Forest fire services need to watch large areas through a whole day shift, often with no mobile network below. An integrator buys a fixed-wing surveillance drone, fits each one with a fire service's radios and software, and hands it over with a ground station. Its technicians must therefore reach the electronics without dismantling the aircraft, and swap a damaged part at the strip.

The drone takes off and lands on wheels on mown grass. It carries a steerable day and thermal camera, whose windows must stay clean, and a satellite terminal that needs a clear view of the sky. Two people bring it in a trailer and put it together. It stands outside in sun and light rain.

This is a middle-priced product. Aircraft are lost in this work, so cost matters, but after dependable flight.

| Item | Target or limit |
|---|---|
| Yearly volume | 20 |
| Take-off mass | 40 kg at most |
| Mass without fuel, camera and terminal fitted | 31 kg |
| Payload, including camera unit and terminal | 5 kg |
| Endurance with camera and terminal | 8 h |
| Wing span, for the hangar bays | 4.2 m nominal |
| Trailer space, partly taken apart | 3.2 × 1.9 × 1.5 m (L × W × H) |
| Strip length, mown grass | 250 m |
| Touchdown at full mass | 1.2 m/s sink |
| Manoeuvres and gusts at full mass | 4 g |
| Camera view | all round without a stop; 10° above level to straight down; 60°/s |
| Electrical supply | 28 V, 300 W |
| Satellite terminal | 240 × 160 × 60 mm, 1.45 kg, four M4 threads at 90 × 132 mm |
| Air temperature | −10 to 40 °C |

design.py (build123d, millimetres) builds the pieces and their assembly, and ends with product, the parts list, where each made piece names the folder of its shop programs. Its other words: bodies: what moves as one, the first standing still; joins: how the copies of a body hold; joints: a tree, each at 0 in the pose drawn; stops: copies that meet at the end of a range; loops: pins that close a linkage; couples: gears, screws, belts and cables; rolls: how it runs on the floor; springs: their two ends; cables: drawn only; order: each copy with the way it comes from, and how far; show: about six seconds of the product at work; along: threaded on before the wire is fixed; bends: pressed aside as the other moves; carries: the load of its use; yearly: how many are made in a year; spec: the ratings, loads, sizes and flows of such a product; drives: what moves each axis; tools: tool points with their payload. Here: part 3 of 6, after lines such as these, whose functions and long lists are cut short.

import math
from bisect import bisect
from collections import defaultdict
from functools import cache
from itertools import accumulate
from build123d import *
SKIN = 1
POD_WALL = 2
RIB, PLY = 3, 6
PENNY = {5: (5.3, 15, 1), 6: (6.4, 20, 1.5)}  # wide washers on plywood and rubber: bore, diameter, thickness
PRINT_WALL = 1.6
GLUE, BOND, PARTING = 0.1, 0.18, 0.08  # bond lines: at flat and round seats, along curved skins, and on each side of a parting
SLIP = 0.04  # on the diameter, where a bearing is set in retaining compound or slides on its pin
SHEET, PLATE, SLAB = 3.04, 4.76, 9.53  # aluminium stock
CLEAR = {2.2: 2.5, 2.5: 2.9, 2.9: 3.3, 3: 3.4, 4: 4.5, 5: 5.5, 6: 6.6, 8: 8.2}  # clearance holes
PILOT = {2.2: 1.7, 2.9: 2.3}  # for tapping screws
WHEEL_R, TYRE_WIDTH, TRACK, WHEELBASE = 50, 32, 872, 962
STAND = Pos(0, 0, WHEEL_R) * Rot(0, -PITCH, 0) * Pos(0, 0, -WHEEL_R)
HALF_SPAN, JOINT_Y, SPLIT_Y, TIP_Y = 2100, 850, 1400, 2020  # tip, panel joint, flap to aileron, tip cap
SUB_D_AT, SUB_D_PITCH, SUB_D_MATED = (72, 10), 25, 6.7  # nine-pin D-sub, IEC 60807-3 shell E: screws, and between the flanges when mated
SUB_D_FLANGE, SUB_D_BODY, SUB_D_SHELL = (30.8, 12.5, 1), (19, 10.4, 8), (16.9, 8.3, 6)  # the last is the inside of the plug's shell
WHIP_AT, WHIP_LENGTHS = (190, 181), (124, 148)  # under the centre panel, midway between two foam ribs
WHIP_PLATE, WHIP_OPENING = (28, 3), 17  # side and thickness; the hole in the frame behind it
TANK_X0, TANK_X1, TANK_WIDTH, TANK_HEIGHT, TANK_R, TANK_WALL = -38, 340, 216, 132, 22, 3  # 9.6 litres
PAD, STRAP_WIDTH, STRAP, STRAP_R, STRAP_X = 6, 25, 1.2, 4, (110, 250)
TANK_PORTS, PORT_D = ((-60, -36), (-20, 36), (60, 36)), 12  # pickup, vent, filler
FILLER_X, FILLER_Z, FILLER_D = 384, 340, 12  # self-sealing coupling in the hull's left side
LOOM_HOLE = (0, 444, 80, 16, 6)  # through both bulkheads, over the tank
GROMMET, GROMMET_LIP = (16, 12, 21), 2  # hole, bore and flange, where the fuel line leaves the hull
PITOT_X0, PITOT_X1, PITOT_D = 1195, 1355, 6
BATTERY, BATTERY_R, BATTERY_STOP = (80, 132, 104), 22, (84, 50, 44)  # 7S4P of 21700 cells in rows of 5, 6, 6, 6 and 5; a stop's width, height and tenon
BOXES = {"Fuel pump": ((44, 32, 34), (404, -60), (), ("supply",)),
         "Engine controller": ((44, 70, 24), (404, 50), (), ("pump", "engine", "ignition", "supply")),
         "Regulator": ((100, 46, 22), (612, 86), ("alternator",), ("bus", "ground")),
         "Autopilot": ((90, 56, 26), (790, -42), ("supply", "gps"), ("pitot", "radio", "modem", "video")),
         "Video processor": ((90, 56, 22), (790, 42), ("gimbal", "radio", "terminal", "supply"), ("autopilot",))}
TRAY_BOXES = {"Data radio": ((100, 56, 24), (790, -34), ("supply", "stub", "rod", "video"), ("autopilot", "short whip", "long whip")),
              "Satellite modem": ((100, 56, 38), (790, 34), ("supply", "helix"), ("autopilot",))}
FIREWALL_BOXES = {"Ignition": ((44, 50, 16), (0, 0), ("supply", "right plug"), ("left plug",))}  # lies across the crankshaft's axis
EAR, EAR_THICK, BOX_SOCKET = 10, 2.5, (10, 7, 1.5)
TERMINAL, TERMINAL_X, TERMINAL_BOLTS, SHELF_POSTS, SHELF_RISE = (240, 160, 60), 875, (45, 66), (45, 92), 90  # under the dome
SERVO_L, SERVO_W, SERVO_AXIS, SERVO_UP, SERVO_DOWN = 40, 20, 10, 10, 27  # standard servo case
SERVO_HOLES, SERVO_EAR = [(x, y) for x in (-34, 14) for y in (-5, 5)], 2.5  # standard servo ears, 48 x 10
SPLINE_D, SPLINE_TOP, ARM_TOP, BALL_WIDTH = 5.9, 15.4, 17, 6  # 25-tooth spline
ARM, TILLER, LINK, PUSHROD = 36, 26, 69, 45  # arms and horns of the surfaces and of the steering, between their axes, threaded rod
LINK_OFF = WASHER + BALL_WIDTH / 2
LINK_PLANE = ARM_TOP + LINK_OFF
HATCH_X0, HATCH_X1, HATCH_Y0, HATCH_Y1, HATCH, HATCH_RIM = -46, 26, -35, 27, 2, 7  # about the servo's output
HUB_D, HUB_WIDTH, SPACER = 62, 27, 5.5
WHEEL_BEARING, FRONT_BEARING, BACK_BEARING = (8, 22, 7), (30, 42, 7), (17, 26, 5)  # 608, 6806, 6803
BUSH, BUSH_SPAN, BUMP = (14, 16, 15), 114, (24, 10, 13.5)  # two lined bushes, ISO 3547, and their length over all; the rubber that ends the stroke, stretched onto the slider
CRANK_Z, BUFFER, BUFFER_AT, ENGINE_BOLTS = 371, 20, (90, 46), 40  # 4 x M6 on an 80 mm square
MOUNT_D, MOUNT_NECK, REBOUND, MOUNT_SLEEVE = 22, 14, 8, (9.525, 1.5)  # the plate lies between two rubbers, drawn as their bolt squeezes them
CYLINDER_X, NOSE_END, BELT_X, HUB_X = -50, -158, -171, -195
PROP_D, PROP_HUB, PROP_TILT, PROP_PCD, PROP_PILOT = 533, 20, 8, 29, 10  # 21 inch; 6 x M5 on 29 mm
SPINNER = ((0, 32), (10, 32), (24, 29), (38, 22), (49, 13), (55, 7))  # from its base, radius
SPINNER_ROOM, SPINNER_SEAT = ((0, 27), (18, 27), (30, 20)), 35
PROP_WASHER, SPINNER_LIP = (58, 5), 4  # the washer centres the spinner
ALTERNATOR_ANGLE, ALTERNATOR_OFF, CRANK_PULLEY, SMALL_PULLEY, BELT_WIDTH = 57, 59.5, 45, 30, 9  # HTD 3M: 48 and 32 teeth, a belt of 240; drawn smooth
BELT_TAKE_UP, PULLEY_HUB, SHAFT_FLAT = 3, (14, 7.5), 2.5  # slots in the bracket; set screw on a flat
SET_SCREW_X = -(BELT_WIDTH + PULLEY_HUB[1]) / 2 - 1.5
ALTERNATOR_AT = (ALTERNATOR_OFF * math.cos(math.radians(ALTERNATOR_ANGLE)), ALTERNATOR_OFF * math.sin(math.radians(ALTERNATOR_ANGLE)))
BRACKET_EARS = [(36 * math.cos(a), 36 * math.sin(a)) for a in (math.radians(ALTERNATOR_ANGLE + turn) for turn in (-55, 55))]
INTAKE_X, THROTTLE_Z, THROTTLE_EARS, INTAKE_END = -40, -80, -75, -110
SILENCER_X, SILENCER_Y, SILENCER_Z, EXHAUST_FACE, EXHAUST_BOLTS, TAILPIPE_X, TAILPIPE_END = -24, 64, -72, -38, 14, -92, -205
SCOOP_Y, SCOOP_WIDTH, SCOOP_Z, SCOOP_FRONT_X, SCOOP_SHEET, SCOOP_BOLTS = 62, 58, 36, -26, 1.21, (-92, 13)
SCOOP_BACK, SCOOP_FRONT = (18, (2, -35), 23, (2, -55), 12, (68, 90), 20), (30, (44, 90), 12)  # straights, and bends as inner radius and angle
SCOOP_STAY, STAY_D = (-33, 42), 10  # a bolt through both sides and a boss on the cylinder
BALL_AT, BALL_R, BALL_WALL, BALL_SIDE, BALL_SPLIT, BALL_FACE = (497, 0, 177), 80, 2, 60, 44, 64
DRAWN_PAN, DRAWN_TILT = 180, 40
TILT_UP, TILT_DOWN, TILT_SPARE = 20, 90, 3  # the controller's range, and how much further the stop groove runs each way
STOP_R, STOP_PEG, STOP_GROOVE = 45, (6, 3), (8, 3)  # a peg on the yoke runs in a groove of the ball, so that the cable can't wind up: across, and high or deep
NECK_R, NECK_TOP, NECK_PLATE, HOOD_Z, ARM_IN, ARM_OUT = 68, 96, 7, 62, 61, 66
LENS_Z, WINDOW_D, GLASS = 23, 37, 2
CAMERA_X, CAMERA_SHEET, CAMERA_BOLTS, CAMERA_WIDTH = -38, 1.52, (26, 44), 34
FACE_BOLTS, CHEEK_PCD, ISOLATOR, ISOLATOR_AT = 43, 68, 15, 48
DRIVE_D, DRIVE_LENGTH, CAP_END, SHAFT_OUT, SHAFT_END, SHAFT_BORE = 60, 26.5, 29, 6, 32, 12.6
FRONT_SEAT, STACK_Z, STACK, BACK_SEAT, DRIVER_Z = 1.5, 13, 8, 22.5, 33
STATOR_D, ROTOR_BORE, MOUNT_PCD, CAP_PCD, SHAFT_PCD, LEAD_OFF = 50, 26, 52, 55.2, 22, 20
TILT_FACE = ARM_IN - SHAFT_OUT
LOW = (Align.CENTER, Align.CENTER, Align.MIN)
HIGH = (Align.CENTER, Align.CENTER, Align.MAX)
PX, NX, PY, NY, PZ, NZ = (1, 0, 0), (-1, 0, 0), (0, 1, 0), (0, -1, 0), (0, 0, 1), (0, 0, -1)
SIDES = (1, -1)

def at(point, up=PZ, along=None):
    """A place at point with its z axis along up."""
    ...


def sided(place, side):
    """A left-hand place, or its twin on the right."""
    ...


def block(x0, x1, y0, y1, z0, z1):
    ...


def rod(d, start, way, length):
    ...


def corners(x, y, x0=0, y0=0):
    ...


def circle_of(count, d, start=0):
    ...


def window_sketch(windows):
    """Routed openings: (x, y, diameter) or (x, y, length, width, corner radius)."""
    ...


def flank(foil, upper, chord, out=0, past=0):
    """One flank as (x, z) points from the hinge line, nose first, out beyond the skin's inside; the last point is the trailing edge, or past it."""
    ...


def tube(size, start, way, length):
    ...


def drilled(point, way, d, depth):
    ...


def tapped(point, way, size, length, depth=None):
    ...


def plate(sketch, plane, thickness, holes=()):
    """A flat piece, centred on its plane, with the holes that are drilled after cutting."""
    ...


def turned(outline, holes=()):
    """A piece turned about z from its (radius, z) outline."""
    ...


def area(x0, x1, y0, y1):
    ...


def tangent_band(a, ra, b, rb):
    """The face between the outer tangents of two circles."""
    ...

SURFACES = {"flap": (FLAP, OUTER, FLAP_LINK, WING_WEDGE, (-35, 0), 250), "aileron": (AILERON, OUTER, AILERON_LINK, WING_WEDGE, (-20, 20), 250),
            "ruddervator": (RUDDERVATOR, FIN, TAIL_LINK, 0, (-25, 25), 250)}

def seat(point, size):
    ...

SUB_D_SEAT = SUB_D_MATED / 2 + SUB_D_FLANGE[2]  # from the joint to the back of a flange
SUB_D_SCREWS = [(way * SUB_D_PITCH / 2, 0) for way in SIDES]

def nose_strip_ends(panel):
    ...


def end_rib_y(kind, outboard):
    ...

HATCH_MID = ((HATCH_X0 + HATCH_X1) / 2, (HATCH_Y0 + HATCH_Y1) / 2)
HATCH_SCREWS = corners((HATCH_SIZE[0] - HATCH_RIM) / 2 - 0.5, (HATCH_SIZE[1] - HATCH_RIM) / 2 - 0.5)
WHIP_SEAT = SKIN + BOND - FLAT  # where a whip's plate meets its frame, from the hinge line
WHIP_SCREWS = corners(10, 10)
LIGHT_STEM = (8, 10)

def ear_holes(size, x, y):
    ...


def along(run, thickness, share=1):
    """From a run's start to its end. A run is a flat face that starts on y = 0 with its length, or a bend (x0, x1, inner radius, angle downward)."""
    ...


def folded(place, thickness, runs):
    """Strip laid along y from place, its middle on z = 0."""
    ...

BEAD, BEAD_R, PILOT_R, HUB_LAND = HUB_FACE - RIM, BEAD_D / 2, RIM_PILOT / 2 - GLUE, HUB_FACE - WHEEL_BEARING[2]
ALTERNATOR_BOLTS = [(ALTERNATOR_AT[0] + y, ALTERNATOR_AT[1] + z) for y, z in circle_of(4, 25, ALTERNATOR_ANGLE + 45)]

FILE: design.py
def bracket_sketch():
    with BuildSketch() as bracket:
        for point in BRACKET_EARS:
            add(tangent_band(ALTERNATOR_AT, 20, point, 7.5))
        add(window_sketch([(*ALTERNATOR_AT, 40), *((*point, 15) for point in BRACKET_EARS)]))
        add(window_sketch([(*ALTERNATOR_AT, 10), *((*point, CLEAR[3]) for point in ALTERNATOR_BOLTS)]), mode=Mode.SUBTRACT)
        with Locations(*BRACKET_EARS):
            SlotCenterToCenter(BELT_TAKE_UP, CLEAR[4], rotation=ALTERNATOR_ANGLE, mode=Mode.SUBTRACT)
    return bracket.sketch


def make_alternator_bracket():
    return plate(bracket_sketch(), Plane.YZ, PLATE)


WASHER_R, WASHER_BORE = PROP_WASHER[0] / 2 - 0.03, PROP_PILOT / 2 + 0.05
PROP_WASHER_OUTLINE = [(WASHER_BORE, 0), (WASHER_R, 0), (WASHER_R, PROP_WASHER[1] - 0.4), (WASHER_R - 0.4, PROP_WASHER[1]), (WASHER_BORE, PROP_WASHER[1])]
PROP_WASHER_HOLES = [drilled((x, y, PROP_WASHER[1]), NZ, CLEAR[5], PROP_WASHER[1] + 3) for x, y in circle_of(6, PROP_PCD)]


def make_prop_washer():
    return turned(PROP_WASHER_OUTLINE, PROP_WASHER_HOLES)


def spinner_arc():
    """Start, a middle point and end of the ogive, as (radius, z)."""
    return [SPINNER[k][::-1] for k in (1, 3, 5)]


SPINNER_OUTLINE = [spinner_arc()[2], (5, SPINNER[-1][0]), (5, SPINNER_SEAT), (CLEAR[5] / 2, SPINNER_SEAT), (CLEAR[5] / 2, SPINNER_ROOM[-1][0]), *(row[::-1] for row in SPINNER_ROOM[::-1]),
                   (PROP_WASHER[0] / 2, 0), (PROP_WASHER[0] / 2, -SPINNER_LIP), (SPINNER[0][1], -SPINNER_LIP), spinner_arc()[0]]


def make_spinner():
    with BuildPart() as spinner:
        with BuildSketch(Plane.XZ):
            with BuildLine():
                ThreePointArc(*spinner_arc())
                Polyline(*SPINNER_OUTLINE)
            make_face()
        revolve(axis=Axis.Z)
    return spinner.part


# A scoop takes air in over the wing and turns it down onto a cylinder: two rolled walls welded between two sides.
SCOOP_HALF = SCOOP_WIDTH / 2 - SCOOP_SHEET
SCOOP_STARTS = {True: Pos(SCOOP_BOLTS[0] - 6, 0, SCOOP_Z + SCOOP_SHEET / 2) * Rot(0, 0, -90), False: Pos(SCOOP_FRONT_X, 0, SCOOP_Z) * Rot(0, -90, 0) * Rot(0, 0, -90)}
SCOOP_HOLES = [(side * SCOOP_BOLTS[1], 6, CLEAR[4]) for side in SIDES]


def scoop_runs(back):
    return [(-SCOOP_HALF, SCOOP_HALF, *run) if isinstance(run, tuple) else (area(-SCOOP_HALF, SCOOP_HALF, 0, run), run) for run in (SCOOP_BACK if back else SCOOP_FRONT)]


def make_scoop_wall(back):
    with BuildPart() as wall:
        add(folded(Pos(0, 0, 0), SCOOP_SHEET, scoop_runs(back)))
        if back:
            extrude(window_sketch(SCOOP_HOLES), amount=SCOOP_SHEET, both=True, mode=Mode.SUBTRACT)
    return wall.part


def scoop_side_sketch():
    """It reaches to the middle of each wall, which leaves an open corner for the weld."""
    edges = []
    for back, place in SCOOP_STARTS.items():
        edges.append([])
        for run in scoop_runs(back):
            points = [Vector(p.X, p.Z) for share in (0, 0.5, 1) for p in [(place * along(run, SCOOP_SHEET, share)).position]]
            edges[-1].append(Edge.make_line(*points[::2]) if len(run) == 2 else Edge.make_three_point_arc(*points))
            place *= along(run, SCOOP_SHEET)
    back, front = edges[0][2:], edges[1]
    with BuildSketch() as side:
        add(Face(Wire([*back, *front, *(Edge.make_line(back[k] @ end, front[k] @ end) for k, end in ((0, 0), (-1, 1)))])))
        add(window_sketch([(*SCOOP_STAY, CLEAR[4])]), mode=Mode.SUBTRACT)
    return side.sketch


def make_scoop_side():
    return plate(scoop_side_sketch(), Plane.XZ, SCOOP_SHEET)


# ================================================================ camera ball
FRONT_R, BACK_R, DRIVE_R = (FRONT_BEARING[1] + SLIP) / 2, (BACK_BEARING[1] + SLIP) / 2, DRIVE_D / 2
FRONT_END, BACK_END, STATOR_R = FRONT_SEAT + FRONT_BEARING[2], BACK_SEAT + BACK_BEARING[2], STATOR_D / 2 + 0.025
DRIVE_HOUSING = [(19, 0), (DRIVE_R, 0), (DRIVE_R, DRIVE_LENGTH - 0.3), (DRIVE_R - 0.3, DRIVE_LENGTH), (STATOR_R + 0.3, DRIVE_LENGTH), (STATOR_R, DRIVE_LENGTH - 0.3), (STATOR_R, STACK_Z),
                 (24, STACK_Z), (24, FRONT_END), (FRONT_R + 0.3, FRONT_END), (FRONT_R, FRONT_END - 0.3), (FRONT_R, FRONT_SEAT), (19, FRONT_SEAT)]
DRIVE_HOUSING_HOLES = [*(tapped((x, y, 0), PZ, 3, 6, 7.8) for x, y in circle_of(4, MOUNT_PCD)), *(tapped((x, y, DRIVE_LENGTH), NZ, 2.5, 6) for x, y in circle_of(4, CAP_PCD, 45))]
DRIVE_CAP = [(11.5, CAP_END), (DRIVE_R, CAP_END), (DRIVE_R, DRIVE_LENGTH), (STATOR_D / 2, DRIVE_LENGTH), (STATOR_D / 2, DRIVE_LENGTH - 1), (15.5, DRIVE_LENGTH - 1), (15.5, BACK_SEAT),
             (BACK_R + 0.3, BACK_SEAT), (BACK_R, BACK_SEAT + 0.3), (BACK_R, BACK_END), (11.5, BACK_END)]
DRIVE_CAP_HOLES = [drilled((x, y, CAP_END), NZ, CLEAR[2.5], 6) for x, y in circle_of(4, CAP_PCD, 45)] + [drilled((LEAD_OFF, 0, CAP_END), NZ, 5, 6)]  # and one for the motor leads
JOURNAL_R, ROTOR_R, TAIL_R = (FRONT_BEARING[0] - SLIP) / 2, ROTOR_BORE / 2 - 0.015, (BACK_BEARING[0] - SLIP) / 2
DRIVE_SHAFT = [(SHAFT_BORE / 2, -SHAFT_OUT), (JOURNAL_R - 0.4, -SHAFT_OUT), (JOURNAL_R, 0.4 - SHAFT_OUT), (JOURNAL_R, FRONT_END), (16.5, FRONT_END), (16.5, STACK_Z), (ROTOR_R, STACK_Z), (ROTOR_R, STACK_Z + STACK),
               (9.8, STACK_Z + STACK), (9.8, BACK_SEAT), (TAIL_R, BACK_SEAT), (TAIL_R, SHAFT_END - 0.4), (TAIL_R - 0.4, SHAFT_END), (SHAFT_BORE / 2, SHAFT_END)]
DRIVE_SHAFT_HOLES = [tapped((x, y, -SHAFT_OUT), PZ, 3, 8) for x, y in circle_of(4, SHAFT_PCD, 45)]
PIN_SHOULDER, PIN_R = ARM_OUT - TILT_FACE - 3, (WHEEL_BEARING[0] - SLIP) / 2
TILT_PIN = [(0, -2), (15, -2), (15, 0), (5.9, 0), (5.9, PIN_SHOULDER), (PIN_R, PIN_SHOULDER), (PIN_R, PIN_SHOULDER + 6.6), (3.6, PIN_SHOULDER + 7), (0, PIN_SHOULDER + 7)]
TILT_PIN_HOLES = [drilled((x, y, -2), PZ, CLEAR[2.2], 4) for x, y in circle_of(4, SHAFT_PCD, 45)]


def make_drive_housing():
    return turned(DRIVE_HOUSING, DRIVE_HOUSING_HOLES)


def make_drive_cap():
    return turned(DRIVE_CAP, DRIVE_CAP_HOLES)


def make_drive_shaft():
    return turned(DRIVE_SHAFT, DRIVE_SHAFT_HOLES)


def make_tilt_pin():
    return turned(TILT_PIN, TILT_PIN_HOLES)


def gimbal_plate_sketch():
    """Its arms are longer than the hull's opening is wide, so the hull catches the camera if an isolator parts."""
    with BuildSketch() as part:
        Circle(DRIVE_R + 6)
        for turn in (45, -45):
            SlotCenterToCenter(2 * math.sqrt(2) * ISOLATOR_AT, 20, rotation=turn)
        holes = [(0, 0, 33), *((*point, CLEAR[3]) for point in circle_of(4, MOUNT_PCD)), *((*point, CLEAR[4]) for point in corners(ISOLATOR_AT, ISOLATOR_AT))]
        add(window_sketch(holes), mode=Mode.SUBTRACT)
    return part.sketch


def make_gimbal_plate():
    return plate(gimbal_plate_sketch(), Plane.XY, SHEET)


def side_holes(pcd, d, y, way, depth, start=45):
    return [rod(d, (x, y, z), (0, way, 0), depth) for x, z in circle_of(4, pcd, start)]


def ball(radius, turn=0):
    """A sphere with its poles on the tilt axis."""
    return Rot(90, 0, turn) * Solid.make_sphere(radius)


def make_yoke():
    between = block(-90, 90, -ARM_IN, ARM_IN, -90, NECK_TOP - NECK_PLATE)
    with BuildPart() as yoke:
        add(ball(BALL_R))
        add(rod(2 * NECK_R, (0, 0, 10), PZ, NECK_TOP - 10))
        add(block(-90, 90, -ARM_OUT, ARM_OUT, -90, 100), mode=Mode.INTERSECT)
        add(block(-90, 90, -ARM_IN, ARM_IN, -90, HOOD_Z), mode=Mode.SUBTRACT)
        add(rod(2 * NECK_R - 5, (0, 0, 0), PZ, 100) & between, mode=Mode.SUBTRACT)
        add([rod(SHAFT_BORE, (0, 0, NECK_TOP), NZ, NECK_PLATE), *(rod(CLEAR[3], (x, y, NECK_TOP), NZ, NECK_PLATE) for x, y in circle_of(4, SHAFT_PCD, 45))], mode=Mode.SUBTRACT)
        add(rod(SHAFT_BORE, (0, -70, 0), PY, 140), mode=Mode.SUBTRACT)
        add([*side_holes(SHAFT_PCD, CLEAR[3], ARM_IN, 1, 6), *side_holes(SHAFT_PCD, PILOT[2.2], -ARM_IN, -1, 6), *side_holes(CHEEK_PCD, PILOT[2.2], -70, 1, 140)], mode=Mode.SUBTRACT)
        add([block(-2.5, 2.5, ARM_IN - 1, ARM_IN + 3.2, 30, NECK_TOP - NECK_PLATE), block(-2.5, 2.5, ARM_IN - 1, 70, 16, 38)], mode=Mode.SUBTRACT)  # cable way
        add(rod(STOP_PEG[0], (0, -ARM_IN, STOP_R), PY, STOP_PEG[1]))
    return yoke.part


def make_cheek():
    with BuildPart() as cheek:
        Sphere(BALL_R)
        Sphere(BALL_R - PRINT_WALL, mode=Mode.SUBTRACT)
        add([rod(8, (x, y, ARM_OUT), PZ, 12) & Solid.make_sphere(BALL_R - 0.5) for x, y in circle_of(4, CHEEK_PCD, 45)])
        add(block(-90, 90, -90, 90, ARM_OUT, 90), mode=Mode.INTERSECT)
        for x, y in circle_of(4, CHEEK_PCD, 45):
            add([rod(CLEAR[2.2], (x, y, 60), PZ, 20), rod(5, (x, y, ARM_OUT + 2), PZ, 20)], mode=Mode.SUBTRACT)
    return cheek.part


def ball_shell(x0, x1, front, turn=0):
    with BuildPart() as shell:
        add(ball(BALL_R, turn) & block(x0, x1, -BALL_SIDE, BALL_SIDE, -90, 90))
        add(ball(BALL_R - BALL_WALL, turn) & block(-90, front, -TILT_FACE, TILT_FACE, -90, 90), mode=Mode.SUBTRACT)
    return shell.part


def make_ball_body():
    recess = TILT_FACE + 3
    with BuildPart() as body:
        add(ball_shell(-90, BALL_SPLIT, 90))
        add([rod(8, (CAMERA_X, y, z), NX, 30) & ball(BALL_R - 1) for y, z in corners(*CAMERA_BOLTS)])
        add([rod(10, (BALL_SPLIT, y, z), NX, 16) & ball(BALL_R - 1) for y, z in corners(FACE_BOLTS, FACE_BOLTS)])
        add([rod(8, (BALL_SPLIT - 12, y, z), (0, y, z), 14) & ball(BALL_R - 1) for y, z in corners(FACE_BOLTS, FACE_BOLTS)])
        add(rod(28, (0, -recess, 0), PY, WHEEL_BEARING[2] + 2))
        add([rod(76, (0, side * recess, 0), (0, side, 0), 5) for side in SIDES], mode=Mode.SUBTRACT)
        add([rod(33, (0, 50, 0), PY, 20), *side_holes(MOUNT_PCD, CLEAR[3], 50, 1, 20, 0)], mode=Mode.SUBTRACT)
        add([rod(WHEEL_BEARING[1] + 2 * BOND, (0, -recess, 0), PY, WHEEL_BEARING[2]), rod(19, (0, -recess, 0), PY, 12)], mode=Mode.SUBTRACT)
        add([rod(PILOT[2.9], (CAMERA_X, y, z), NX, 9) for y, z in corners(*CAMERA_BOLTS)], mode=Mode.SUBTRACT)
        add([rod(PILOT[2.2], (BALL_SPLIT, y, z), NX, 7) for y, z in corners(FACE_BOLTS, FACE_BOLTS)], mode=Mode.SUBTRACT)
        with BuildSketch(Plane.XZ.offset(BALL_SIDE)):
            with BuildLine(mode=Mode.PRIVATE):
                track = CenterArc((0, 0), STOP_R, 90 - TILT_UP - TILT_SPARE, TILT_UP + TILT_DOWN + 2 * TILT_SPARE)
            SlotArc(track, STOP_GROOVE[0])
            with PolarLocations((STOP_R + BALL_R) / 2, 1, 90 + DRAWN_TILT):
                Rectangle(BALL_R - STOP_R, STOP_GROOVE[0])  # the peg's way in
        extrude(amount=-STOP_GROOVE[1], mode=Mode.SUBTRACT)
    return body.part

def make_ball_face():
    with BuildPart() as face:
        add(ball_shell(BALL_SPLIT, BALL_FACE, BALL_FACE - GLASS - 2, 180))
        add([rod(9, (BALL_SPLIT, y, z), PX, 14) & ball(BALL_R - 0.5, 180) for y, z in corners(FACE_BOLTS, FACE_BOLTS)])
        for y, z in corners(FACE_BOLTS, FACE_BOLTS):
            add([rod(CLEAR[2.2], (BALL_SPLIT, y, z), PX, 20), rod(5, (BALL_SPLIT + 2, y, z), PX, 20)], mode=Mode.SUBTRACT)
        for z in (LENS_Z, -LENS_Z):
            add([rod(WINDOW_D - 5, (BALL_FACE, 0, z), NX, 8), rod(WINDOW_D + 1, (BALL_FACE, 0, z), NX, GLASS + GLUE)], mode=Mode.SUBTRACT)
    return face.part


CAMERA_SCREWS = [(side * 11, way * LENS_Z) for way in SIDES for side in SIDES]
CONTROLLER_SCREWS = [(side * 12, 0) for side in SIDES]


def camera_plate_sketch():
    with BuildSketch() as part:
        Rectangle(CAMERA_WIDTH, 2 * CAMERA_BOLTS[1])
        with Locations(*((0, way * CAMERA_BOLTS[1]) for way in SIDES)):
            SlotCenterToCenter(2 * CAMERA_BOLTS[0], 11)
        holes = [*((*point, CLEAR[3]) for point in [*corners(*CAMERA_BOLTS), *CAMERA_SCREWS]), *((*point, PILOT[2.2]) for point in CONTROLLER_SCREWS)]
        add(window_sketch(holes), mode=Mode.SUBTRACT)
    return part.sketch


def make_camera_plate():
    return plate(camera_plate_sketch(), Plane.YZ, CAMERA_SHEET)


# ================================================================ bought parts, drawn simply
HEADS = {"ISO4762": {2.5: (4.5, 2.5), 3: (5.5, 3), 4: (7, 4), 5: (8.5, 5), 6: (10, 6), 8: (13, 8)}, "ISO7380": {3: (5.7, 1.65), 4: (7.6, 2.2), 5: (9.5, 2.75), 6: (10.5, 3.3)},
         "TAPPING": {2.2: (4.2, 1.83), 2.9: (5.5, 2.41)}}
COARSE = {2.5: 0.45, 3: 0.5, 4: 0.7, 5: 0.8, 6: 1, 8: 1.25}


def make_screw(standard, d, length):
    across, high = HEADS[standard][d]
    with BuildPart() as screw:
        Cylinder(d / 2, length, align=HIGH)
        Cylinder(across / 2, high, align=LOW)
        if standard != "ISO4762":
            fillet(screw.edges().sort_by(Axis.Z)[-1], high * 0.6)
        with BuildSketch(Plane.XY.offset(high)):
            if standard == "TAPPING":
                Rectangle(d * 0.8, d * 0.2)
                Rectangle(d * 0.2, d * 0.8)
            else:
                RegularPolygon(d * (0.4 if standard == "ISO4762" else 0.31), 6, major_radius=False)
        extrude(amount=-high * 0.55, mode=Mode.SUBTRACT)
    return screw.part


def make_nut(d, flats, high, collar=0):
    with BuildPart() as nut:
        with BuildSketch():
            RegularPolygon(flats / 2, 6, major_radius=False)
        extrude(amount=high)
        if collar:
            Cylinder(flats * 0.45, high + collar, align=LOW)
        Cylinder(d / 2, high + collar, align=LOW, mode=Mode.SUBTRACT)
    return nut.part


def make_ring(bore, d, high, z=0):
    return tube((d, (d - bore) / 2), (0, 0, z), PZ, high)


def make_pin(d, length):
    return turned([(0, 0), (d * 0.4, 0), (d / 2, d * 0.1), (d / 2, length - d * 0.1), (d * 0.4, length), (0, length)])


def make_bearing_ring(size, outer):
    bore, d, high = size
    step = bore + (d - bore) * 0.32
    seat, race, edge = (d / 2, step / 2 + 0.05, d / 2 - 0.3) if outer else (bore / 2, step / 2, bore / 2 + 0.3)
    return turned([(race, 0), (edge, 0), (seat, 0.3), (seat, high - 0.3), (edge, high), (race, high)])


def make_stud(d, length):
    return turned([(0, 0), (d / 2, 0), (d / 2, -length), (0, -length)])


def make_buffer(d, size):
    """Tapped one diameter deep at each end."""
    with BuildPart() as buffer:
        Cylinder(d / 2, d, align=LOW)
        add([rod(size, (0, 0, 0), PZ, size), rod(size, (0, 0, d), NZ, size)], mode=Mode.SUBTRACT)
    return buffer.part


def make_servo_case():
    middle = SERVO_AXIS - SERVO_L / 2
    with BuildPart() as case:
        with BuildSketch(Plane.XY.offset(-SERVO_DOWN)):
            add(window_sketch([(middle, 0, SERVO_L, SERVO_W, 1.5)]))
        extrude(amount=SERVO_DOWN + SERVO_UP)
        with BuildSketch():
            add(window_sketch([(middle, 0, SERVO_L + 14.5, SERVO_W, 1.5)]))
            with Locations(*SERVO_HOLES):
                Circle(CLEAR[3] / 2, mode=Mode.SUBTRACT)
        extrude(amount=SERVO_EAR)
        Cylinder(6.5, SERVO_UP + 1.6, align=LOW)
        add(rod(SPLINE_D + 0.1, (0, 0, 4), PZ, 10), mode=Mode.SUBTRACT)
    return case.part


def make_servo_output():
    return turned([(0, 4.1), (SPLINE_D / 2, 4.1), (SPLINE_D / 2, SPLINE_TOP), (0, SPLINE_TOP)])


def make_servo_arm(reach):
    with BuildPart() as arm:
        with BuildSketch(Plane.XY.offset(ARM_TOP - 3)):
            add(tangent_band((0, 0), 4.5, (reach, 0), 3.5))
            add(window_sketch([(reach, 0, 7)]))
        extrude(amount=3)
        add([rod(9.4, (0, 0, ARM_TOP), NZ, 4.6), rod(5.5, (0, 0, ARM_TOP), PZ, 0.8)])  # hub and its screw
        add([rod(SPLINE_D, (0, 0, SPLINE_TOP), NZ, 5), rod(3, (reach, 0, ARM_TOP), NZ, 3)], mode=Mode.SUBTRACT)
    return arm.part


ROD_END_EYE, ROD_END_WIDTH, ROD_END_BALL, ROD_END_REACH = 12, 4.5, 7.94, 21


def make_rod_end():
    with BuildPart() as body:
        Cylinder(ROD_END_EYE / 2, ROD_END_WIDTH, rotation=(90, 0, 0))
        fillet(body.edges().filter_by(GeomType.CIRCLE), ROD_END_WIDTH * 0.15)
        add(rod(6.5, (0, 0, -ROD_END_REACH), PZ, ROD_END_REACH - (ROD_END_BALL + ROD_END_EYE) / 4))
        with BuildSketch(Plane.XY.offset(-ROD_END_REACH)):
            RegularPolygon(3.5, 6, major_radius=False)
        extrude(amount=3)
        add(rod(3, (0, 0, -ROD_END_REACH), PZ, 10), mode=Mode.SUBTRACT)
        with Locations(*(Location((0, side * ROD_END_WIDTH / 2, 0), (90, 0, 0)) for side in SIDES)):
            Cylinder(ROD_END_BALL * 0.35 + ROD_END_EYE * 0.15, ROD_END_WIDTH * 0.1, mode=Mode.SUBTRACT)
        Sphere(ROD_END_BALL / 2 + 0.03, mode=Mode.SUBTRACT)
    return body.part


def make_rod_end_ball():
    with BuildPart() as part:
        Sphere(ROD_END_BALL / 2)
        Box(ROD_END_BALL, BALL_WIDTH, ROD_END_BALL, mode=Mode.INTERSECT)
        Cylinder(1.5, BALL_WIDTH, rotation=(90, 0, 0), mode=Mode.SUBTRACT)
    return part.part


def make_standoff(length, depth, d=3, flats=5.5):
    with BuildPart() as standoff:
        Cylinder(0.59 * flats, length, align=LOW)
        chamfer(standoff.edges().filter_by(GeomType.CIRCLE), 0.08 * flats)
        with BuildSketch():
            RegularPolygon(flats / 2, 6, major_radius=False, rotation=30)
        extrude(amount=length, mode=Mode.INTERSECT)
        with Locations((0, 0, 0), (0, 0, length - depth)):
            Cylinder(d / 2, depth, align=LOW, mode=Mode.SUBTRACT)
    return standoff.part


def make_sub_d(plug):
    """On the back of its flange; z points to its mate. The socket's shell slides into the plug's, which holds the pins."""
    (wide, high, deep), thick = SUB_D_SHELL, SUB_D_FLANGE[2]
    pins = [(x * 2.77, 1.42) for x in range(-2, 3)] + [((x + 0.5) * 2.77, -1.42) for x in range(-2, 2)]
    with BuildPart() as part:
        Box(*SUB_D_FLANGE, align=LOW)
        Box(*SUB_D_BODY, align=HIGH)
        with Locations(*SUB_D_SCREWS):
            Cylinder(1.55, thick, align=LOW, mode=Mode.SUBTRACT)
        for grow, mode in ((0.5, Mode.ADD), (0, Mode.SUBTRACT)) if plug else ((-0.25, Mode.ADD),):
            with BuildSketch(Plane.XY.offset(thick)) as shell:
                Trapezoid(wide + 0.8 + 2 * grow, high + 2 * grow, 80, rotation=180)
                fillet(shell.vertices(), 2.5 + grow)
            extrude(amount=deep, mode=mode)
        add([rod(1 if plug else 1.1, (x, y, thick), PZ, deep - 0.7 * plug) for x, y in pins], mode=Mode.ADD if plug else Mode.SUBTRACT)
    return part.part


def make_engine_buffer():
    """The front half; its neck stands in the engine plate."""
    bore, high = MOUNT_SLEEVE[0] / 2 + 0.02, BUFFER - PENNY[6][2]
    return turned([(bore, 0), (MOUNT_D / 2, 0), (MOUNT_D / 2, high), (MOUNT_NECK / 2, high), (MOUNT_NECK / 2, high + PLATE), (bore, high + PLATE)])


def make_bush():
    (bore, outside, _), length = (d / 2 for d in BUSH), BUSH[2]
    return turned([(bore + 0.2, 0), (outside - 0.2, 0), (outside, 0.6), (outside, length - 0.6), (outside - 0.2, length), (bore + 0.2, length), (bore, length - 0.2), (bore, 0.2)])


def make_light():
    with BuildPart() as light:
        Sphere(6.5, arc_size1=0, align=LOW)
        Cylinder(LIGHT_STEM[0] / 2, LIGHT_STEM[1], align=HIGH)
    return light.part


def make_antenna(d, length, stem, stem_length, base=None):
    """A sheathed rod on its stem, which points down."""
    with BuildPart() as antenna:
        Cylinder(d / 2, length, align=LOW)
        fillet(antenna.edges().sort_by(Axis.Z)[-1], min(d * 0.45, length * 0.8))
        if base:
            Cylinder(base[0] / 2, base[1], align=LOW)
        Cylinder(stem / 2, stem_length, align=HIGH)
    return antenna.part


def make_kill_switch():
    with BuildPart() as switch:
        Box(13, 12.7, 10, align=HIGH)
        Cylinder(3, 8, align=LOW)
        Cylinder(1.6, 22, align=LOW)
    return switch.part


def make_ground_socket():
    with BuildPart() as socket:
        Cylinder(8, 22, align=LOW)
        Cylinder(6, 11, align=HIGH)
        add(rod(11, (0, 0, 22), NZ, 14), mode=Mode.SUBTRACT)
    return socket.part


def make_pitot():
    length = PITOT_X1 - PITOT_X0
    return turned([(1, 0), (PITOT_D / 2, 0), (PITOT_D / 2, length - 4), (1.5, length), (1, length)])


def make_pitot_cover():
    with BuildPart() as cover:
        add(rod(10, (-30, 0, 0), PX, 33))
        add([rod(2, (-14, 0, -3), NZ, 30), block(-27, -1, -0.5, 0.5, -202, -30)])
        add(rod(PITOT_D + 0.1, (-30, 0, 0), PX, 30), mode=Mode.SUBTRACT)
    return cover.part


ALL_BOXES = {**BOXES, **TRAY_BOXES, **FIREWALL_BOXES}


def box_sockets(name):
    """Where each socket sits on its end face."""
    (length, width, high), _, *ends = ALL_BOXES[name]
    return {socket: (way * length / 2, (k - (len(end) - 1) / 2) * (width - 6) / len(end), high / 2 + 1) for way, end in zip((-1, 1), ends) for k, socket in enumerate(end)}


def make_box(name):
    """An electronic unit or pump with two ears."""
    length, width, high = size = ALL_BOXES[name][0]
    with BuildPart() as box:
        Box(*size, align=LOW)
        fillet(box.edges().filter_by(Axis.Z), 3)
        Box(length + 2 * EAR, 14, EAR_THICK, align=LOW)
        add([rod(CLEAR[2.9], (x, y, 0), PZ, EAR_THICK) for x, y in ear_holes(size, 0, 0)], mode=Mode.SUBTRACT)
        for d, mode in zip(BOX_SOCKET, (Mode.ADD, Mode.SUBTRACT)):
            add([rod(d, point, (point[0], 0, 0), BOX_SOCKET[2]) for point in box_sockets(name).values()], mode=mode)
    return box.part


def make_regulator():
    """A fan blows down through its fins."""
    (length, width, high), fins, fan = ALL_BOXES["Regulator"][0], 16, (40, 40, 10)
    with BuildPart() as regulator:
        add(make_box("Regulator"))
        with BuildSketch(Plane.XY.offset(high)):
            with GridLocations(0, (fan[1] - 1.6) / 7, 1, 8):
                Rectangle(length - 6, 1.6)
        extrude(amount=fins)
        with BuildSketch(Plane.XY.offset(high + fins)):
            RectangleRounded(*fan[:2], 3)
            Circle(fan[0] / 2 - 2, mode=Mode.SUBTRACT)
            Circle(10)
        extrude(amount=fan[2])
    return regulator.part


TERMINAL_THREADS = [(4, (x, y, 0), PZ, 8) for x, y in corners(*TERMINAL_BOLTS)]
TERMINAL_SOCKETS = [(-TERMINAL[0] / 2, side * 30, 13) for side in SIDES]  # data, supply


def make_terminal():
    with BuildPart() as terminal:
        with BuildSketch():
            RectangleRounded(*TERMINAL[:2], 24)
        extrude(amount=TERMINAL[2])
        fillet(terminal.edges().group_by(Axis.Z)[-1], 16)
        add(thread_cuts(TERMINAL_THREADS), mode=Mode.SUBTRACT)
        for d, mode in zip(BOX_SOCKET, (Mode.ADD, Mode.SUBTRACT)):
            add([rod(d, point, NX, BOX_SOCKET[2]) for point in TERMINAL_SOCKETS], mode=mode)
    return terminal.part


def make_battery():
    with BuildPart() as battery:
        Box(*BATTERY, align=LOW)
        fillet(battery.edges().filter_by(Axis.X), BATTERY_R)
    return battery.part


def make_strap(width, high, top_r, foot_r):
    with BuildPart() as strap:
        for grown, mode in ((STRAP, Mode.ADD), (0, Mode.SUBTRACT)):
            with BuildSketch(Plane.YZ) as loop:
                add(area(-width / 2 - grown, width / 2 + grown, -grown, high + grown))
                fillet(loop.vertices().group_by(Axis.Y)[-1], top_r + grown)
                fillet(loop.vertices().group_by(Axis.Y)[0], foot_r + grown)
            extrude(amount=STRAP_WIDTH / 2, both=True, mode=mode)
    return strap.part


def make_tank_fitting():
    """Its neck is squeezed 12% in the tank's wall, with a barb behind."""
    neck = PORT_D / 2 + 0.65
    return turned([(1.8, -8), (neck - 1.5, -8), (neck + 0.6, -TANK_WALL - 1), (neck, -TANK_WALL - 1), (neck, 0), (8.5, 0), (8.5, 3), (2.5, 3), (2.5, 12), (1.8, 12)])


FILLER_THREAD, FILLER_REACH, FILLER_SAG = 11, 22, 0.15  # the last is the hull's curve under the nut


def make_filler():
    """Its valve opens only while the filling hose is latched on; the valve isn't drawn"""
    return turned([(1.8, -FILLER_REACH), (2.5, -FILLER_REACH), (2.5, -FILLER_THREAD), (FILLER_D / 2, -FILLER_THREAD), (FILLER_D / 2, 0), (9, 0), (9, 2), (6, 2), (6, 8), (4, 8), (4, 0), (1.8, 0)])


def make_filler_cap():
    return turned([(5.85, 2), (8, 2), (8, 9), (7, 10), (0, 10), (0, 8), (5.85, 8)])


def make_grommet():
    (hole, bore, flange), lip = (d / 2 for d in GROMMET), GROMMET_LIP
    return turned([(bore, -POD_WALL - lip), (flange, -POD_WALL - lip), (flange, -POD_WALL), (hole, -POD_WALL), (hole, 0), (flange, 0), (flange, lip), (bore, lip)])


def make_edge_trim():
    """A U-strip laid round a loom hole."""
    _, _, width, high, radius = LOOM_HOLE
    with BuildPart() as trim:
        for grow, length, mode in ((1.5, PLY + 2, Mode.ADD), (1.5, PLY, Mode.SUBTRACT), (0, PLY, Mode.ADD), (-1, PLY + 2, Mode.SUBTRACT)):
            with BuildSketch(Plane.YZ):
                RectangleRounded(width + 2 * grow, high + 2 * grow, radius + grow)
            extrude(amount=length / 2, both=True, mode=mode)
    return trim.part


def make_tyre():
    with BuildPart() as tyre:
        Cylinder(WHEEL_R, TYRE_WIDTH)
        fillet(tyre.edges().filter_by(GeomType.CIRCLE), 13)
        Cylinder(BEAD_R - 0.2, TYRE_WIDTH, mode=Mode.SUBTRACT)  # stretched onto its seat
        add([rod(HUB_D + 2 * GLUE, (0, 0, way * BEAD), (0, 0, way), TYRE_WIDTH) for way in SIDES], mode=Mode.SUBTRACT)
    return tyre.part


THROTTLE_SERVO = at((THROTTLE_EARS, 0, THROTTLE_Z), PX, NZ)
THROTTLE_SCREWS = [(y, THROTTLE_Z - x) for x, y in SERVO_HOLES]
THROTTLE_SEAT = THROTTLE_EARS + SERVO_EAR
ENGINE_THREADS = [*((6, (0, y, z), NX, 12) for y, z in corners(ENGINE_BOLTS, ENGINE_BOLTS)), *((4, (NOSE_END, y, z), PX, 8) for y, z in BRACKET_EARS),
                  *((5, (x, y, EXHAUST_FACE), PZ, 10) for x, y in corners(EXHAUST_BOLTS, SILENCER_Y, CYLINDER_X)), *((3, (THROTTLE_SEAT, y, z), PX, 8) for y, z in THROTTLE_SCREWS),
                  *((4, (SCOOP_BOLTS[0], side * SCOOP_Y + way * SCOOP_BOLTS[1], SCOOP_Z), NZ, 9) for side in SIDES for way in SIDES)]
CRANK_THREADS = [*((5, (HUB_X, y, z), PX, 14) for y, z in circle_of(6, PROP_PCD)), (5, (HUB_X - PROP_HUB - 2, 0, 0), PX, 14)]
ALTERNATOR_THREADS = [(3, (0, y - ALTERNATOR_AT[0], z - ALTERNATOR_AT[1]), PX, 7) for y, z in ALTERNATOR_BOLTS]


def thread_cuts(threads):
    return [rod(d, start, way, length) for d, start, way, length in threads]


def make_engine():
    with BuildPart() as engine:
        with BuildSketch(Plane.XZ.offset(-48)):
            add(window_sketch([(CYLINDER_X, 0, 68, 68, 12)]))
        fin = extrude(amount=-2, mode=Mode.PRIVATE)
        add([Pos(0, 6 * k, 0) * fin for k in range(11)])
        add([rod(d, (CYLINDER_X, y, 0), PY, length) for d, y, length in ((48, 0, 112), (58, 112, 10), (16, 122, 22))])  # barrel, head, plug cap
        add(block(CYLINDER_X - 20, CYLINDER_X + 20, SILENCER_Y - 11, SILENCER_Y + 11, EXHAUST_FACE, -15))
        add(block(SCOOP_BOLTS[0] - 6, CYLINDER_X - 30, SCOOP_Y - 20, SCOOP_Y + 20, SCOOP_Z - 12, SCOOP_Z))
        stay = (SCOOP_STAY[0], SCOOP_Y - SCOOP_HALF + 0.02, SCOOP_STAY[1])
        add([rod(STAY_D, stay, PY, 2 * SCOOP_HALF - 0.04), block(stay[0] - 2, stay[0] + 2, SCOOP_Y - 14, SCOOP_Y + 24, 20, stay[2])])
        add(rod(CLEAR[4], stay, PY, SCOOP_WIDTH), mode=Mode.SUBTRACT)
        mirror(about=Plane.XZ)
        with BuildSketch(Plane.YZ):
            RectangleRounded(2 * ENGINE_BOLTS + 16, 2 * ENGINE_BOLTS + 16, 8)
        extrude(amount=-12)
        add([rod(72, (0, 0, 0), NX, 92), Solid.make_cone(28, 18, -NOSE_END - 92, Plane((-92, 0, 0), z_dir=NX))])
        for point in BRACKET_EARS:
            with BuildSketch(Plane.YZ.offset(NOSE_END)):
                add([tangent_band((0, 0), 12, point, 6), *window_sketch([(*point, 12)]).faces()])
            extrude(amount=8)
        add(rod(34, (INTAKE_X, 0, 0), NZ, -INTAKE_END))
        for z in {z for _, z in THROTTLE_SCREWS}:
            add(block(THROTTLE_SEAT, INTAKE_X - 10, -9, 9, z - 3.6, z + 3.6))
        add([rod(20.1, (NOSE_END, 0, 0), PX, 140), rod(22, (INTAKE_X, 0, INTAKE_END), PZ, 55), rod(5.1, (INTAKE_X + 14, 0, THROTTLE_Z), NX, 34)], mode=Mode.SUBTRACT)
        add(thread_cuts(ENGINE_THREADS), mode=Mode.SUBTRACT)
    return engine.part


def pulley(d, x):
    return [rod(d, (x + BELT_WIDTH / 2 + 0.5, 0, 0), NX, BELT_WIDTH + 1), *(rod(d + 4, (x + way * (BELT_WIDTH / 2 + 0.5), 0, 0), (way, 0, 0), 1) for way in SIDES)]


def make_crankshaft():
    with BuildPart() as crank:
        add([rod(20, (NOSE_END + 139.9, 0, 0), NX, 160), *pulley(CRANK_PULLEY, BELT_X), rod(44, (HUB_X, 0, 0), PX, BELT_X - HUB_X), rod(PROP_PILOT, (HUB_X, 0, 0), NX, PROP_HUB + 2)])
        add(thread_cuts(CRANK_THREADS), mode=Mode.SUBTRACT)
    return crank.part


def make_throttle():
    with BuildPart() as throttle:
        add([rod(5, (13.9, 0, 0), NX, 32), rod(21, (0, 0, -0.5), PZ, 1), rod(9, (-17.3, 0, 0), NX, 5.7)])
        add(rod(SPLINE_D, (THROTTLE_EARS + SPLINE_TOP - INTAKE_X, 0, 0), NX, 6), mode=Mode.SUBTRACT)
    return throttle.part


def make_air_filter():
    with BuildPart() as part:
        add(rod(44, (0, 0, 8), NZ, 56))
        fillet(part.edges().sort_by(Axis.Z)[0], 14)
        add([rod(34, (0, 0, 0), PZ, 8), rod(22, (0, 0, 0), NZ, 36)], mode=Mode.SUBTRACT)
    return part.part


EXHAUST_SEAT = EXHAUST_FACE - 8


def make_silencer():
    with BuildPart() as silencer:
        add(rod(46, (SILENCER_X, 0, SILENCER_Z), NX, 98))
        fillet(silencer.edges().filter_by(GeomType.CIRCLE), 4)
        add([block(CYLINDER_X - 20, CYLINDER_X + 20, -11, 11, SILENCER_Z, EXHAUST_FACE), rod(17, (TAILPIPE_X, 0, TAILPIPE_END), PZ, SILENCER_Z - TAILPIPE_END)])
        add(rod(15, (TAILPIPE_X, 0, TAILPIPE_END), PZ, SILENCER_Z - TAILPIPE_END), mode=Mode.SUBTRACT)
        for x in (CYLINDER_X - EXHAUST_BOLTS, CYLINDER_X + EXHAUST_BOLTS):
            add([rod(CLEAR[5], (x, 0, EXHAUST_FACE), NZ, 10), rod(10, (x, 0, EXHAUST_SEAT), NZ, 60)], mode=Mode.SUBTRACT)
    return silencer.part


def make_alternator():
    with BuildPart() as alternator:
        add(rod(44, (0, 0, 0), PX, 42))
        chamfer(alternator.edges().filter_by(GeomType.CIRCLE), 2)
        add([rod(6.1, (0, 0, 0), PX, 36), *thread_cuts(ALTERNATOR_THREADS)], mode=Mode.SUBTRACT)
    return alternator.part


def make_alternator_shaft():
    with BuildPart() as shaft:
        add(rod(6, (35.9, 0, 0), NX, 62))
        add(block(-30, -8, -3, 3, SHAFT_FLAT, 3), mode=Mode.SUBTRACT)
    return shaft.part


PULLEY_THREADS = [(3, (SET_SCREW_X, 0, PULLEY_HUB[0] / 2), NZ, PULLEY_HUB[0] / 2 - SHAFT_FLAT)]


def make_alternator_pulley():
    with BuildPart() as part:
        add([*pulley(SMALL_PULLEY, 0), rod(PULLEY_HUB[0], (SET_SCREW_X - PULLEY_HUB[1] / 2, 0, 0), PX, PULLEY_HUB[1])])
        add([rod(6.02, (10, 0, 0), NX, 30), *thread_cuts(PULLEY_THREADS)], mode=Mode.SUBTRACT)
    return part.part


def make_belt():
    with BuildPart() as belt:
        with BuildSketch(Plane.YZ):
            for out, mode in ((1.5, Mode.ADD), (0.02, Mode.SUBTRACT)):
                large, small = CRANK_PULLEY / 2 + out, SMALL_PULLEY / 2 + out
                add(window_sketch([(0, 0, 2 * large), (*ALTERNATOR_AT, 2 * small)]) + tangent_band((0, 0), large, ALTERNATOR_AT, small), mode=mode)
        extrude(amount=BELT_WIDTH / 2, both=True)
    return belt.part


BLADE = ((18, 30, 16, 60), (45, 34, 12, 58), (90, 44, 8, 39), (150, 44, 6, 26), (210, 34, 4, 19), (250, 22, 2.6, 16), (PROP_D / 2, 9, 1.6, 15))  # radius, chord, thickness, twist


def make_propeller():
    with BuildPart() as propeller:
        for radius, chord, thickness, twist in BLADE:
            with BuildSketch(Plane.XZ.offset(-radius)):
                Ellipse(min(chord, 21) / 2 if radius < 25 else chord / 2, thickness / 2, rotation=90 + twist)
        blade = loft()
        add(blade.rotate(Axis.X, 180))
        add(rod(50, (PROP_HUB / 2, 0, 0), NX, PROP_HUB))
        add([rod(d, (20, y, z), NX, 40) for y, z, d in [(0, 0, PROP_PILOT + 0.05), *((*point, 5.2) for point in circle_of(6, PROP_PCD))]], mode=Mode.SUBTRACT)
        add([rod(66, (way * PROP_HUB / 2, 0, 0), (way, 0, 0), 10) for way in SIDES], mode=Mode.SUBTRACT)
    return propeller.part


def make_stator():
    z0, z1 = STACK_Z, STACK_Z + STACK
    return turned([(18, z0 - 4), (23, z0 - 4), (23, z0), (STATOR_D / 2, z0), (STATOR_D / 2, z1), (23, z1), (23, z1 + 4), (18, z1 + 4), (18, z1), (17.5, z1), (17.5, z0), (18, z0)])


DRIVER_TOP = DRIVER_Z + 1.6
SLIP_RING_SCREWS = [(0, way * 10) for way in SIDES]


def make_motor_driver():
    with BuildPart() as driver:
        add(rod(DRIVE_D, (0, 0, DRIVER_Z), PZ, DRIVER_TOP - DRIVER_Z))
        add([rod(4.6, (x, y, CAP_END), PZ, DRIVER_Z - CAP_END) for x, y in circle_of(4, CAP_PCD, 45)])
        add([block(-24, -16, -4, 4, DRIVER_Z - 2, DRIVER_Z), block(-4, 4, 14, 22, DRIVER_Z - 2, DRIVER_Z), block(-3, 3, -15, -11.6, CAP_END + 0.6, DRIVER_Z)])  # bridge, processor, reader
        holes = [(0, 0, 13), *((*point, CLEAR[2.5]) for point in circle_of(4, CAP_PCD, 45))]
        add([rod(d, (x, y, CAP_END), PZ, 8) for x, y, d in holes] + [rod(2.5, (x, y, DRIVER_Z), PZ, 2) for x, y in SLIP_RING_SCREWS], mode=Mode.SUBTRACT)
    return driver.part


def make_slip_ring():
    with BuildPart() as ring:
        add([rod(26, (0, 0, DRIVER_TOP), PZ, 2.4), rod(12, (0, 0, DRIVER_TOP), NZ, 19)])
        add([rod(5.1, (0, 0, DRIVER_TOP - 19), PZ, 12), *(rod(CLEAR[2.5], (x, y, DRIVER_TOP), PZ, 3) for x, y in SLIP_RING_SCREWS)], mode=Mode.SUBTRACT)
    return ring.part


def make_slip_ring_rotor():
    z = DRIVER_TOP - 19.2
    return turned([(0, z - 5), (SHAFT_BORE / 2 - 0.03, z - 5), (SHAFT_BORE / 2 - 0.03, z), (2.5, z), (2.5, z + 12), (0, z + 12)])


CAMERA_THREADS = [(3, (0, y, 0), PX, 6) for y, z in CAMERA_SCREWS if z > 0]


def make_camera(high, length):
    with BuildPart() as camera:
        add(block(0, length, -CAMERA_WIDTH / 2, CAMERA_WIDTH / 2, -high / 2, high / 2))
        add(rod(30, (length, 0, 0), PX, BALL_FACE - 6 - CAMERA_X - CAMERA_SHEET - length))
        add(thread_cuts(CAMERA_THREADS), mode=Mode.SUBTRACT)
    return camera.part


def make_gimbal_controller():
    with BuildPart() as board:
        Box(32, 30, 3, align=LOW)
        Box(14, 20, 6, align=LOW)
        add([rod(CLEAR[2.2], (x, y, 0), PZ, 3) for x, y in CONTROLLER_SCREWS], mode=Mode.SUBTRACT)
    return board.part


def make_window():
    return turned([(0, 0), (WINDOW_D / 2, 0), (WINDOW_D / 2, GLASS), (0, GLASS)])


# ================================================================ where each copy goes, what holds it, and in which order
PLACES, BODIES = defaultdict(list), defaultdict(list, airframe=[])
JOINS, JOINTS, LOOPS, DRIVES, CABLES, COUPLES, STOPS, SPRINGS, BENDS, WHEELS = ([] for _ in range(10))
HAND = {1: "Left", -1: "Right"}
SCREW_NAMES = {"ISO4762": "Cap screw M", "ISO7380": "Button screw M", "TAPPING": "Tapping screw "}


def listed(value):
    return value if isinstance(value, list) else [value]


class Group:
    """A sub-assembly. Places and directions are given in its frame, for the left side."""

    def __init__(self, name, frame=Location(), side=1, body="airframe"):
        self.name, self.frame, self.side, self.body, self.steps = name, frame, side, body, []

    def sub(self, name, frame=Location(), body=None):
        return Group(name, self.frame * frame, self.side, body or self.body)

    def on(self, side, frame=Location()):
        """The same steps, seen from another frame or side."""
        view = Group(self.name, self.frame * frame, side, self.body)
        view.steps = self.steps
        return view

    def point(self, point):
        return [round(v, 4) for v in (STAND * sided(self.frame * Pos(point), self.side)).position]

    def way(self, way):
        return [round((b - a) / 1000, 6) for a, b in zip(self.point((0, 0, 0)), self.point(Vector(way).normalized() * 1000))]

    def new(self, piece, place=Location(), body=None, **joins):
        PLACES[piece].append(sided(self.frame * place, self.side))
        copy = f"{piece}-{len(PLACES[piece])}"
        BODIES[body or self.body].append(copy)
        JOINS.extend([copy, other, how] for how, others in joins.items() for other in listed(others))
        return copy

    def step(self, copies, way=None, travel=60, **words):
        self.steps.append({"put": listed(copies), **({"from": self.way(way), "travel": travel} if way else {}), **words})

    def path(self, *moves):
        return [[round(v * Vector(move).length, 4) for v in self.way(move)] for move in moves]

    def put(self, piece, places=Location(), way=None, travel=60, body=None, **joins):
        copies = [self.new(piece, place, body, **joins) for place in listed(places)]
        self.step(copies, way, travel)
        return copies if isinstance(places, list) else copies[0]

    def screws(self, standard, d, length, points, up, body=None):
        return self.put(f"{SCREW_NAMES[standard]}{d}x{length}", [at(point, up) for point in points], up, length + 2, body)

    def wide_washers(self, d, points, up):
        """Returns the points on their upper faces."""
        self.put(f"Penny washer M{d}", [at(point, up) for point in points], up, 10)
        return [Vector(point) + Vector(up) * PENNY[d][2] for point in points]

    def take(self, group, way=None, travel=60, **words):
        self.steps.append({"group": group.name, "steps": group.steps})
        self.step("@" + group.name, way, travel, **words)

    def hinge(self, name, on, point, axis, span=None, **words):
        axis = [self.side * v for v in self.way(axis)]
        JOINTS.append({"name": name, "type": "hinge", "on": on, "moves": name, "at": self.point(point), "axis": axis, **({"range": list(span)} if span else {}), **words})

    def bearing(self, name, place, way, seat, inner_body):
        """Returns the inner ring."""
        rings = [self.new(name + " outer ring", place, glue=seat), self.new(name + " inner ring", place, inner_body)]
        self.step(rings, way, 40)
        return rings[1]


def cable(d, *stretches, finish="black rubber"):
    """Each stretch is a group, then corner points in its frame; the corners are rounded."""
    points = [(group.body, Vector(group.point(point))) for group, *corner_points in stretches for point in corner_points]
    ways = [(b - a).normalized() for (_, a), (_, b) in zip(points, points[1:])]
    through = [[points[0][0], points[0][1], ways[0]]]
    room = [(b - a).length * (0.9 if k in (0, len(ways) - 1) else 0.48) for k, ((_, a), (_, b)) in enumerate(zip(points, points[1:]))]  # a run at an end has one bend only
    for (body, corner), into, out, before, after in zip(points[1:], ways, ways[1:], room, room[1:]):
        back = min(4 * d * math.tan(math.radians(into.get_angle(out) / 2)) + 1, before, after)
        through += [[body, corner - into * back, into], [body, corner + out * back, out]]
    through.append([points[-1][0], points[-1][1], ways[-1]])
    CABLES.append({"d": d, "finish": finish, "through": [[body, *([round(v, 3) for v in vector] for vector in vectors)] for body, *vectors in through]})


SERVO_DRIVE = {"rated": 2, "peak": 3.2}


def servo(group, place, way, body, arm=None):
    """Returns case and output."""
    parts = [group.new("Servo case", place), group.new("Servo output", place, body)]
    group.step(parts + ([group.new(arm, place * Rot(0, 0, 90), body)] if arm else []), way, 45)
    return parts


def pushrod(group, name, servo_axis, hinge, arm, axis, *way_out):
    """Two ball ends on a threaded rod, from the servo's arm to a horn of the same length."""
    axis, ends = Vector(axis), [Vector(point) + Vector(arm) for point in (servo_axis, hinge)]
    link, run = group.sub(name + " link", body=name + " link"), (ends[0] - ends[1]).normalized()
    link.put("Pushrod", at((ends[0] + ends[1] + run * PUSHROD) / 2, run, axis))
    for end, out, body in zip(ends, (run, -run), (name + " servo", name)):
        place = at(end, out, axis.cross(out))
        link.put("Jam nut M3", at(end - out * ROD_END_REACH, -out, axis), out, 14)
        link.step([link.new("Rod end", place), link.new("Rod end ball", place, body)], out, 12)
    for end, body in zip(ends, (name + " servo", name)):
        group.step(group.new("Washer M3", at(end - axis * LINK_OFF, axis), body), path=group.path(*way_out))
    group.take(link, path=group.path(*way_out))
    for end, body in zip(ends, (name + " servo", name)):
        group.screws("ISO7380", 3, 10, [end + axis * BALL_WIDTH / 2], axis, body)
    group.hinge(name + " servo", "airframe", servo_axis, axis)
    group.hinge(name + " link", name + " servo", ends[0], axis)
    LOOPS.append({"between": [name + " link", name], "at": group.point(ends[1]), "axis": group.way(axis)})


def servo_height(kind):
    """The servo's axis, with its hatch flush in the lower skin."""
    _, fixed, link, *_ = SURFACES[kind]
    return min(z for _, z in flank(fixed.foil, False, fixed.chord(link - LINK_PLANE), SKIN)) + HATCH + SERVO_W / 2


def hatch_frame(group, kind, web, rib):
    place = Pos(LINK + HATCH_MID[0], SURFACES[kind][2] - LINK_PLANE + HATCH_MID[1], servo_height(kind) - SERVO_W / 2)
    group.put("Hatch frame", place, NZ, 30, glue=[web, rib])


def skins(group, panel, names, ribs):
    up = Plane(panel.frame).z_dir
    lower = group.put(names[0], panel.frame, -up, 70, glue=ribs)
    return [lower, group.put(names[1], panel.frame, up, 70, glue=[*ribs, lower])]


def control_surface(group, kind):
    panel, _, link, droop, span, _ = SURFACES[kind]
    hand = HAND[group.side]
    name = f"{hand.lower()} {kind}"
    surface = group.sub(name, Rot(0, -math.degrees(droop), 0), name)
    lower = surface.put(f"{hand} {kind} lower skin")
    ends = ("Ruddervator end rib",) * 2 if kind == "ruddervator" else (f"{kind.capitalize()} inner rib", f"{kind.capitalize()} outer rib")
    inside = [surface.put(end, Pos(0, end_rib_y(kind, outboard), 0), PZ, 30, glue=lower) for outboard, end in enumerate(ends)]
    inside.append(surface.put(f"{kind.capitalize()} horn", Pos(0, link - LINK_OFF - SHEET / 2, 0), PZ, 50, glue=lower))
    surface.put(f"{hand} {kind} upper skin", Location(), PZ, 30, glue=[lower, *inside])
    group.take(surface, NX, 60)
    group.hinge(name, "airframe", (0, link, 0), PY, span)


def surface_drive(group, kind):
    link, speed, hand = SURFACES[kind][2], SURFACES[kind][5], HAND[group.side]
    name, z = f"{hand.lower()} {kind}", servo_height(kind)
    hatch = group.sub(name + " hatch", Pos(LINK, link - LINK_PLANE, z))
    hatch.put(f"{hand} servo hatch")
    DRIVES.append({"joint": name, "by": servo(hatch, at((0, 0, 0), PY), PZ, name + " servo", "Servo arm"), **SERVO_DRIVE, "speed": speed})
    hatch.screws("TAPPING", 2.9, 9.5, [(x, SERVO_EAR, z) for x, z in SERVO_HOLES], PY)
    group.take(hatch, NZ, 40)
    group.on(group.side, Pos(LINK + HATCH_MID[0], link - LINK_PLANE + HATCH_MID[1], z - SERVO_W / 2 - HATCH)).screws("TAPPING", 2.2, 6.5, [(x, y, 0) for x, y in HATCH_SCREWS], NZ)
    pushrod(group, name, (LINK, link, z), (0, link, 0), (0, 0, -ARM), PY, (0, 1, 0), (-40, 0, 8))


def sub_d(group, piece, way, rib):
    """way points to the joint."""
    seat = group.on(group.side, at((SUB_D_AT[0], JOINT_Y - way * SUB_D_SEAT, SUB_D_AT[1]), (0, way, 0), (way, 0, 0)))
    seat.put("Plug holder", Location(), NZ, 10, glue=rib)
    seat.put(piece, Location(), PZ, 20)
    seat.screws("TAPPING", 2.9, 6.5, [(*point, SUB_D_FLANGE[2]) for point in SUB_D_SCREWS], PZ)


def nose_strip(group, piece, panel, ribs):
    start, end = nose_strip_ends(panel)
    up = Vector(PX).cross(end - start)
    return group.put(piece, at((start + end) / 2, up, (end - start).cross(up)), PX, 20, glue=ribs)


def dowel(group, length, point, way, parts):
    """Bonded in, just under point."""
    way = Vector(way)
    group.put(f"Dowel 3x{length}", at(Vector(point) + way * 2 * GLUE, way), -way, length + 2, glue=parts)

def whip(group, piece):
    """Comes out downward on its plate."""
    mount = group.sub(piece.lower() + " mount", Pos(*WHIP_AT, WHIP_SEAT))
    mount.put("Whip plate", Pos(0, 0, -WHIP_PLATE[1] / 2))
    mount.put(piece, at((0, 0, -WHIP_PLATE[1]), NZ), NZ, 20)
    mount.put("Panel nut M6", Location(), PZ, 15)
    group.take(mount, NZ, 60)
    group.on(group.side, Pos(*WHIP_AT, WHIP_SEAT)).screws("TAPPING", 2.9, 9.5, [(x, y, -WHIP_PLATE[1]) for x, y in WHIP_SCREWS], NZ)
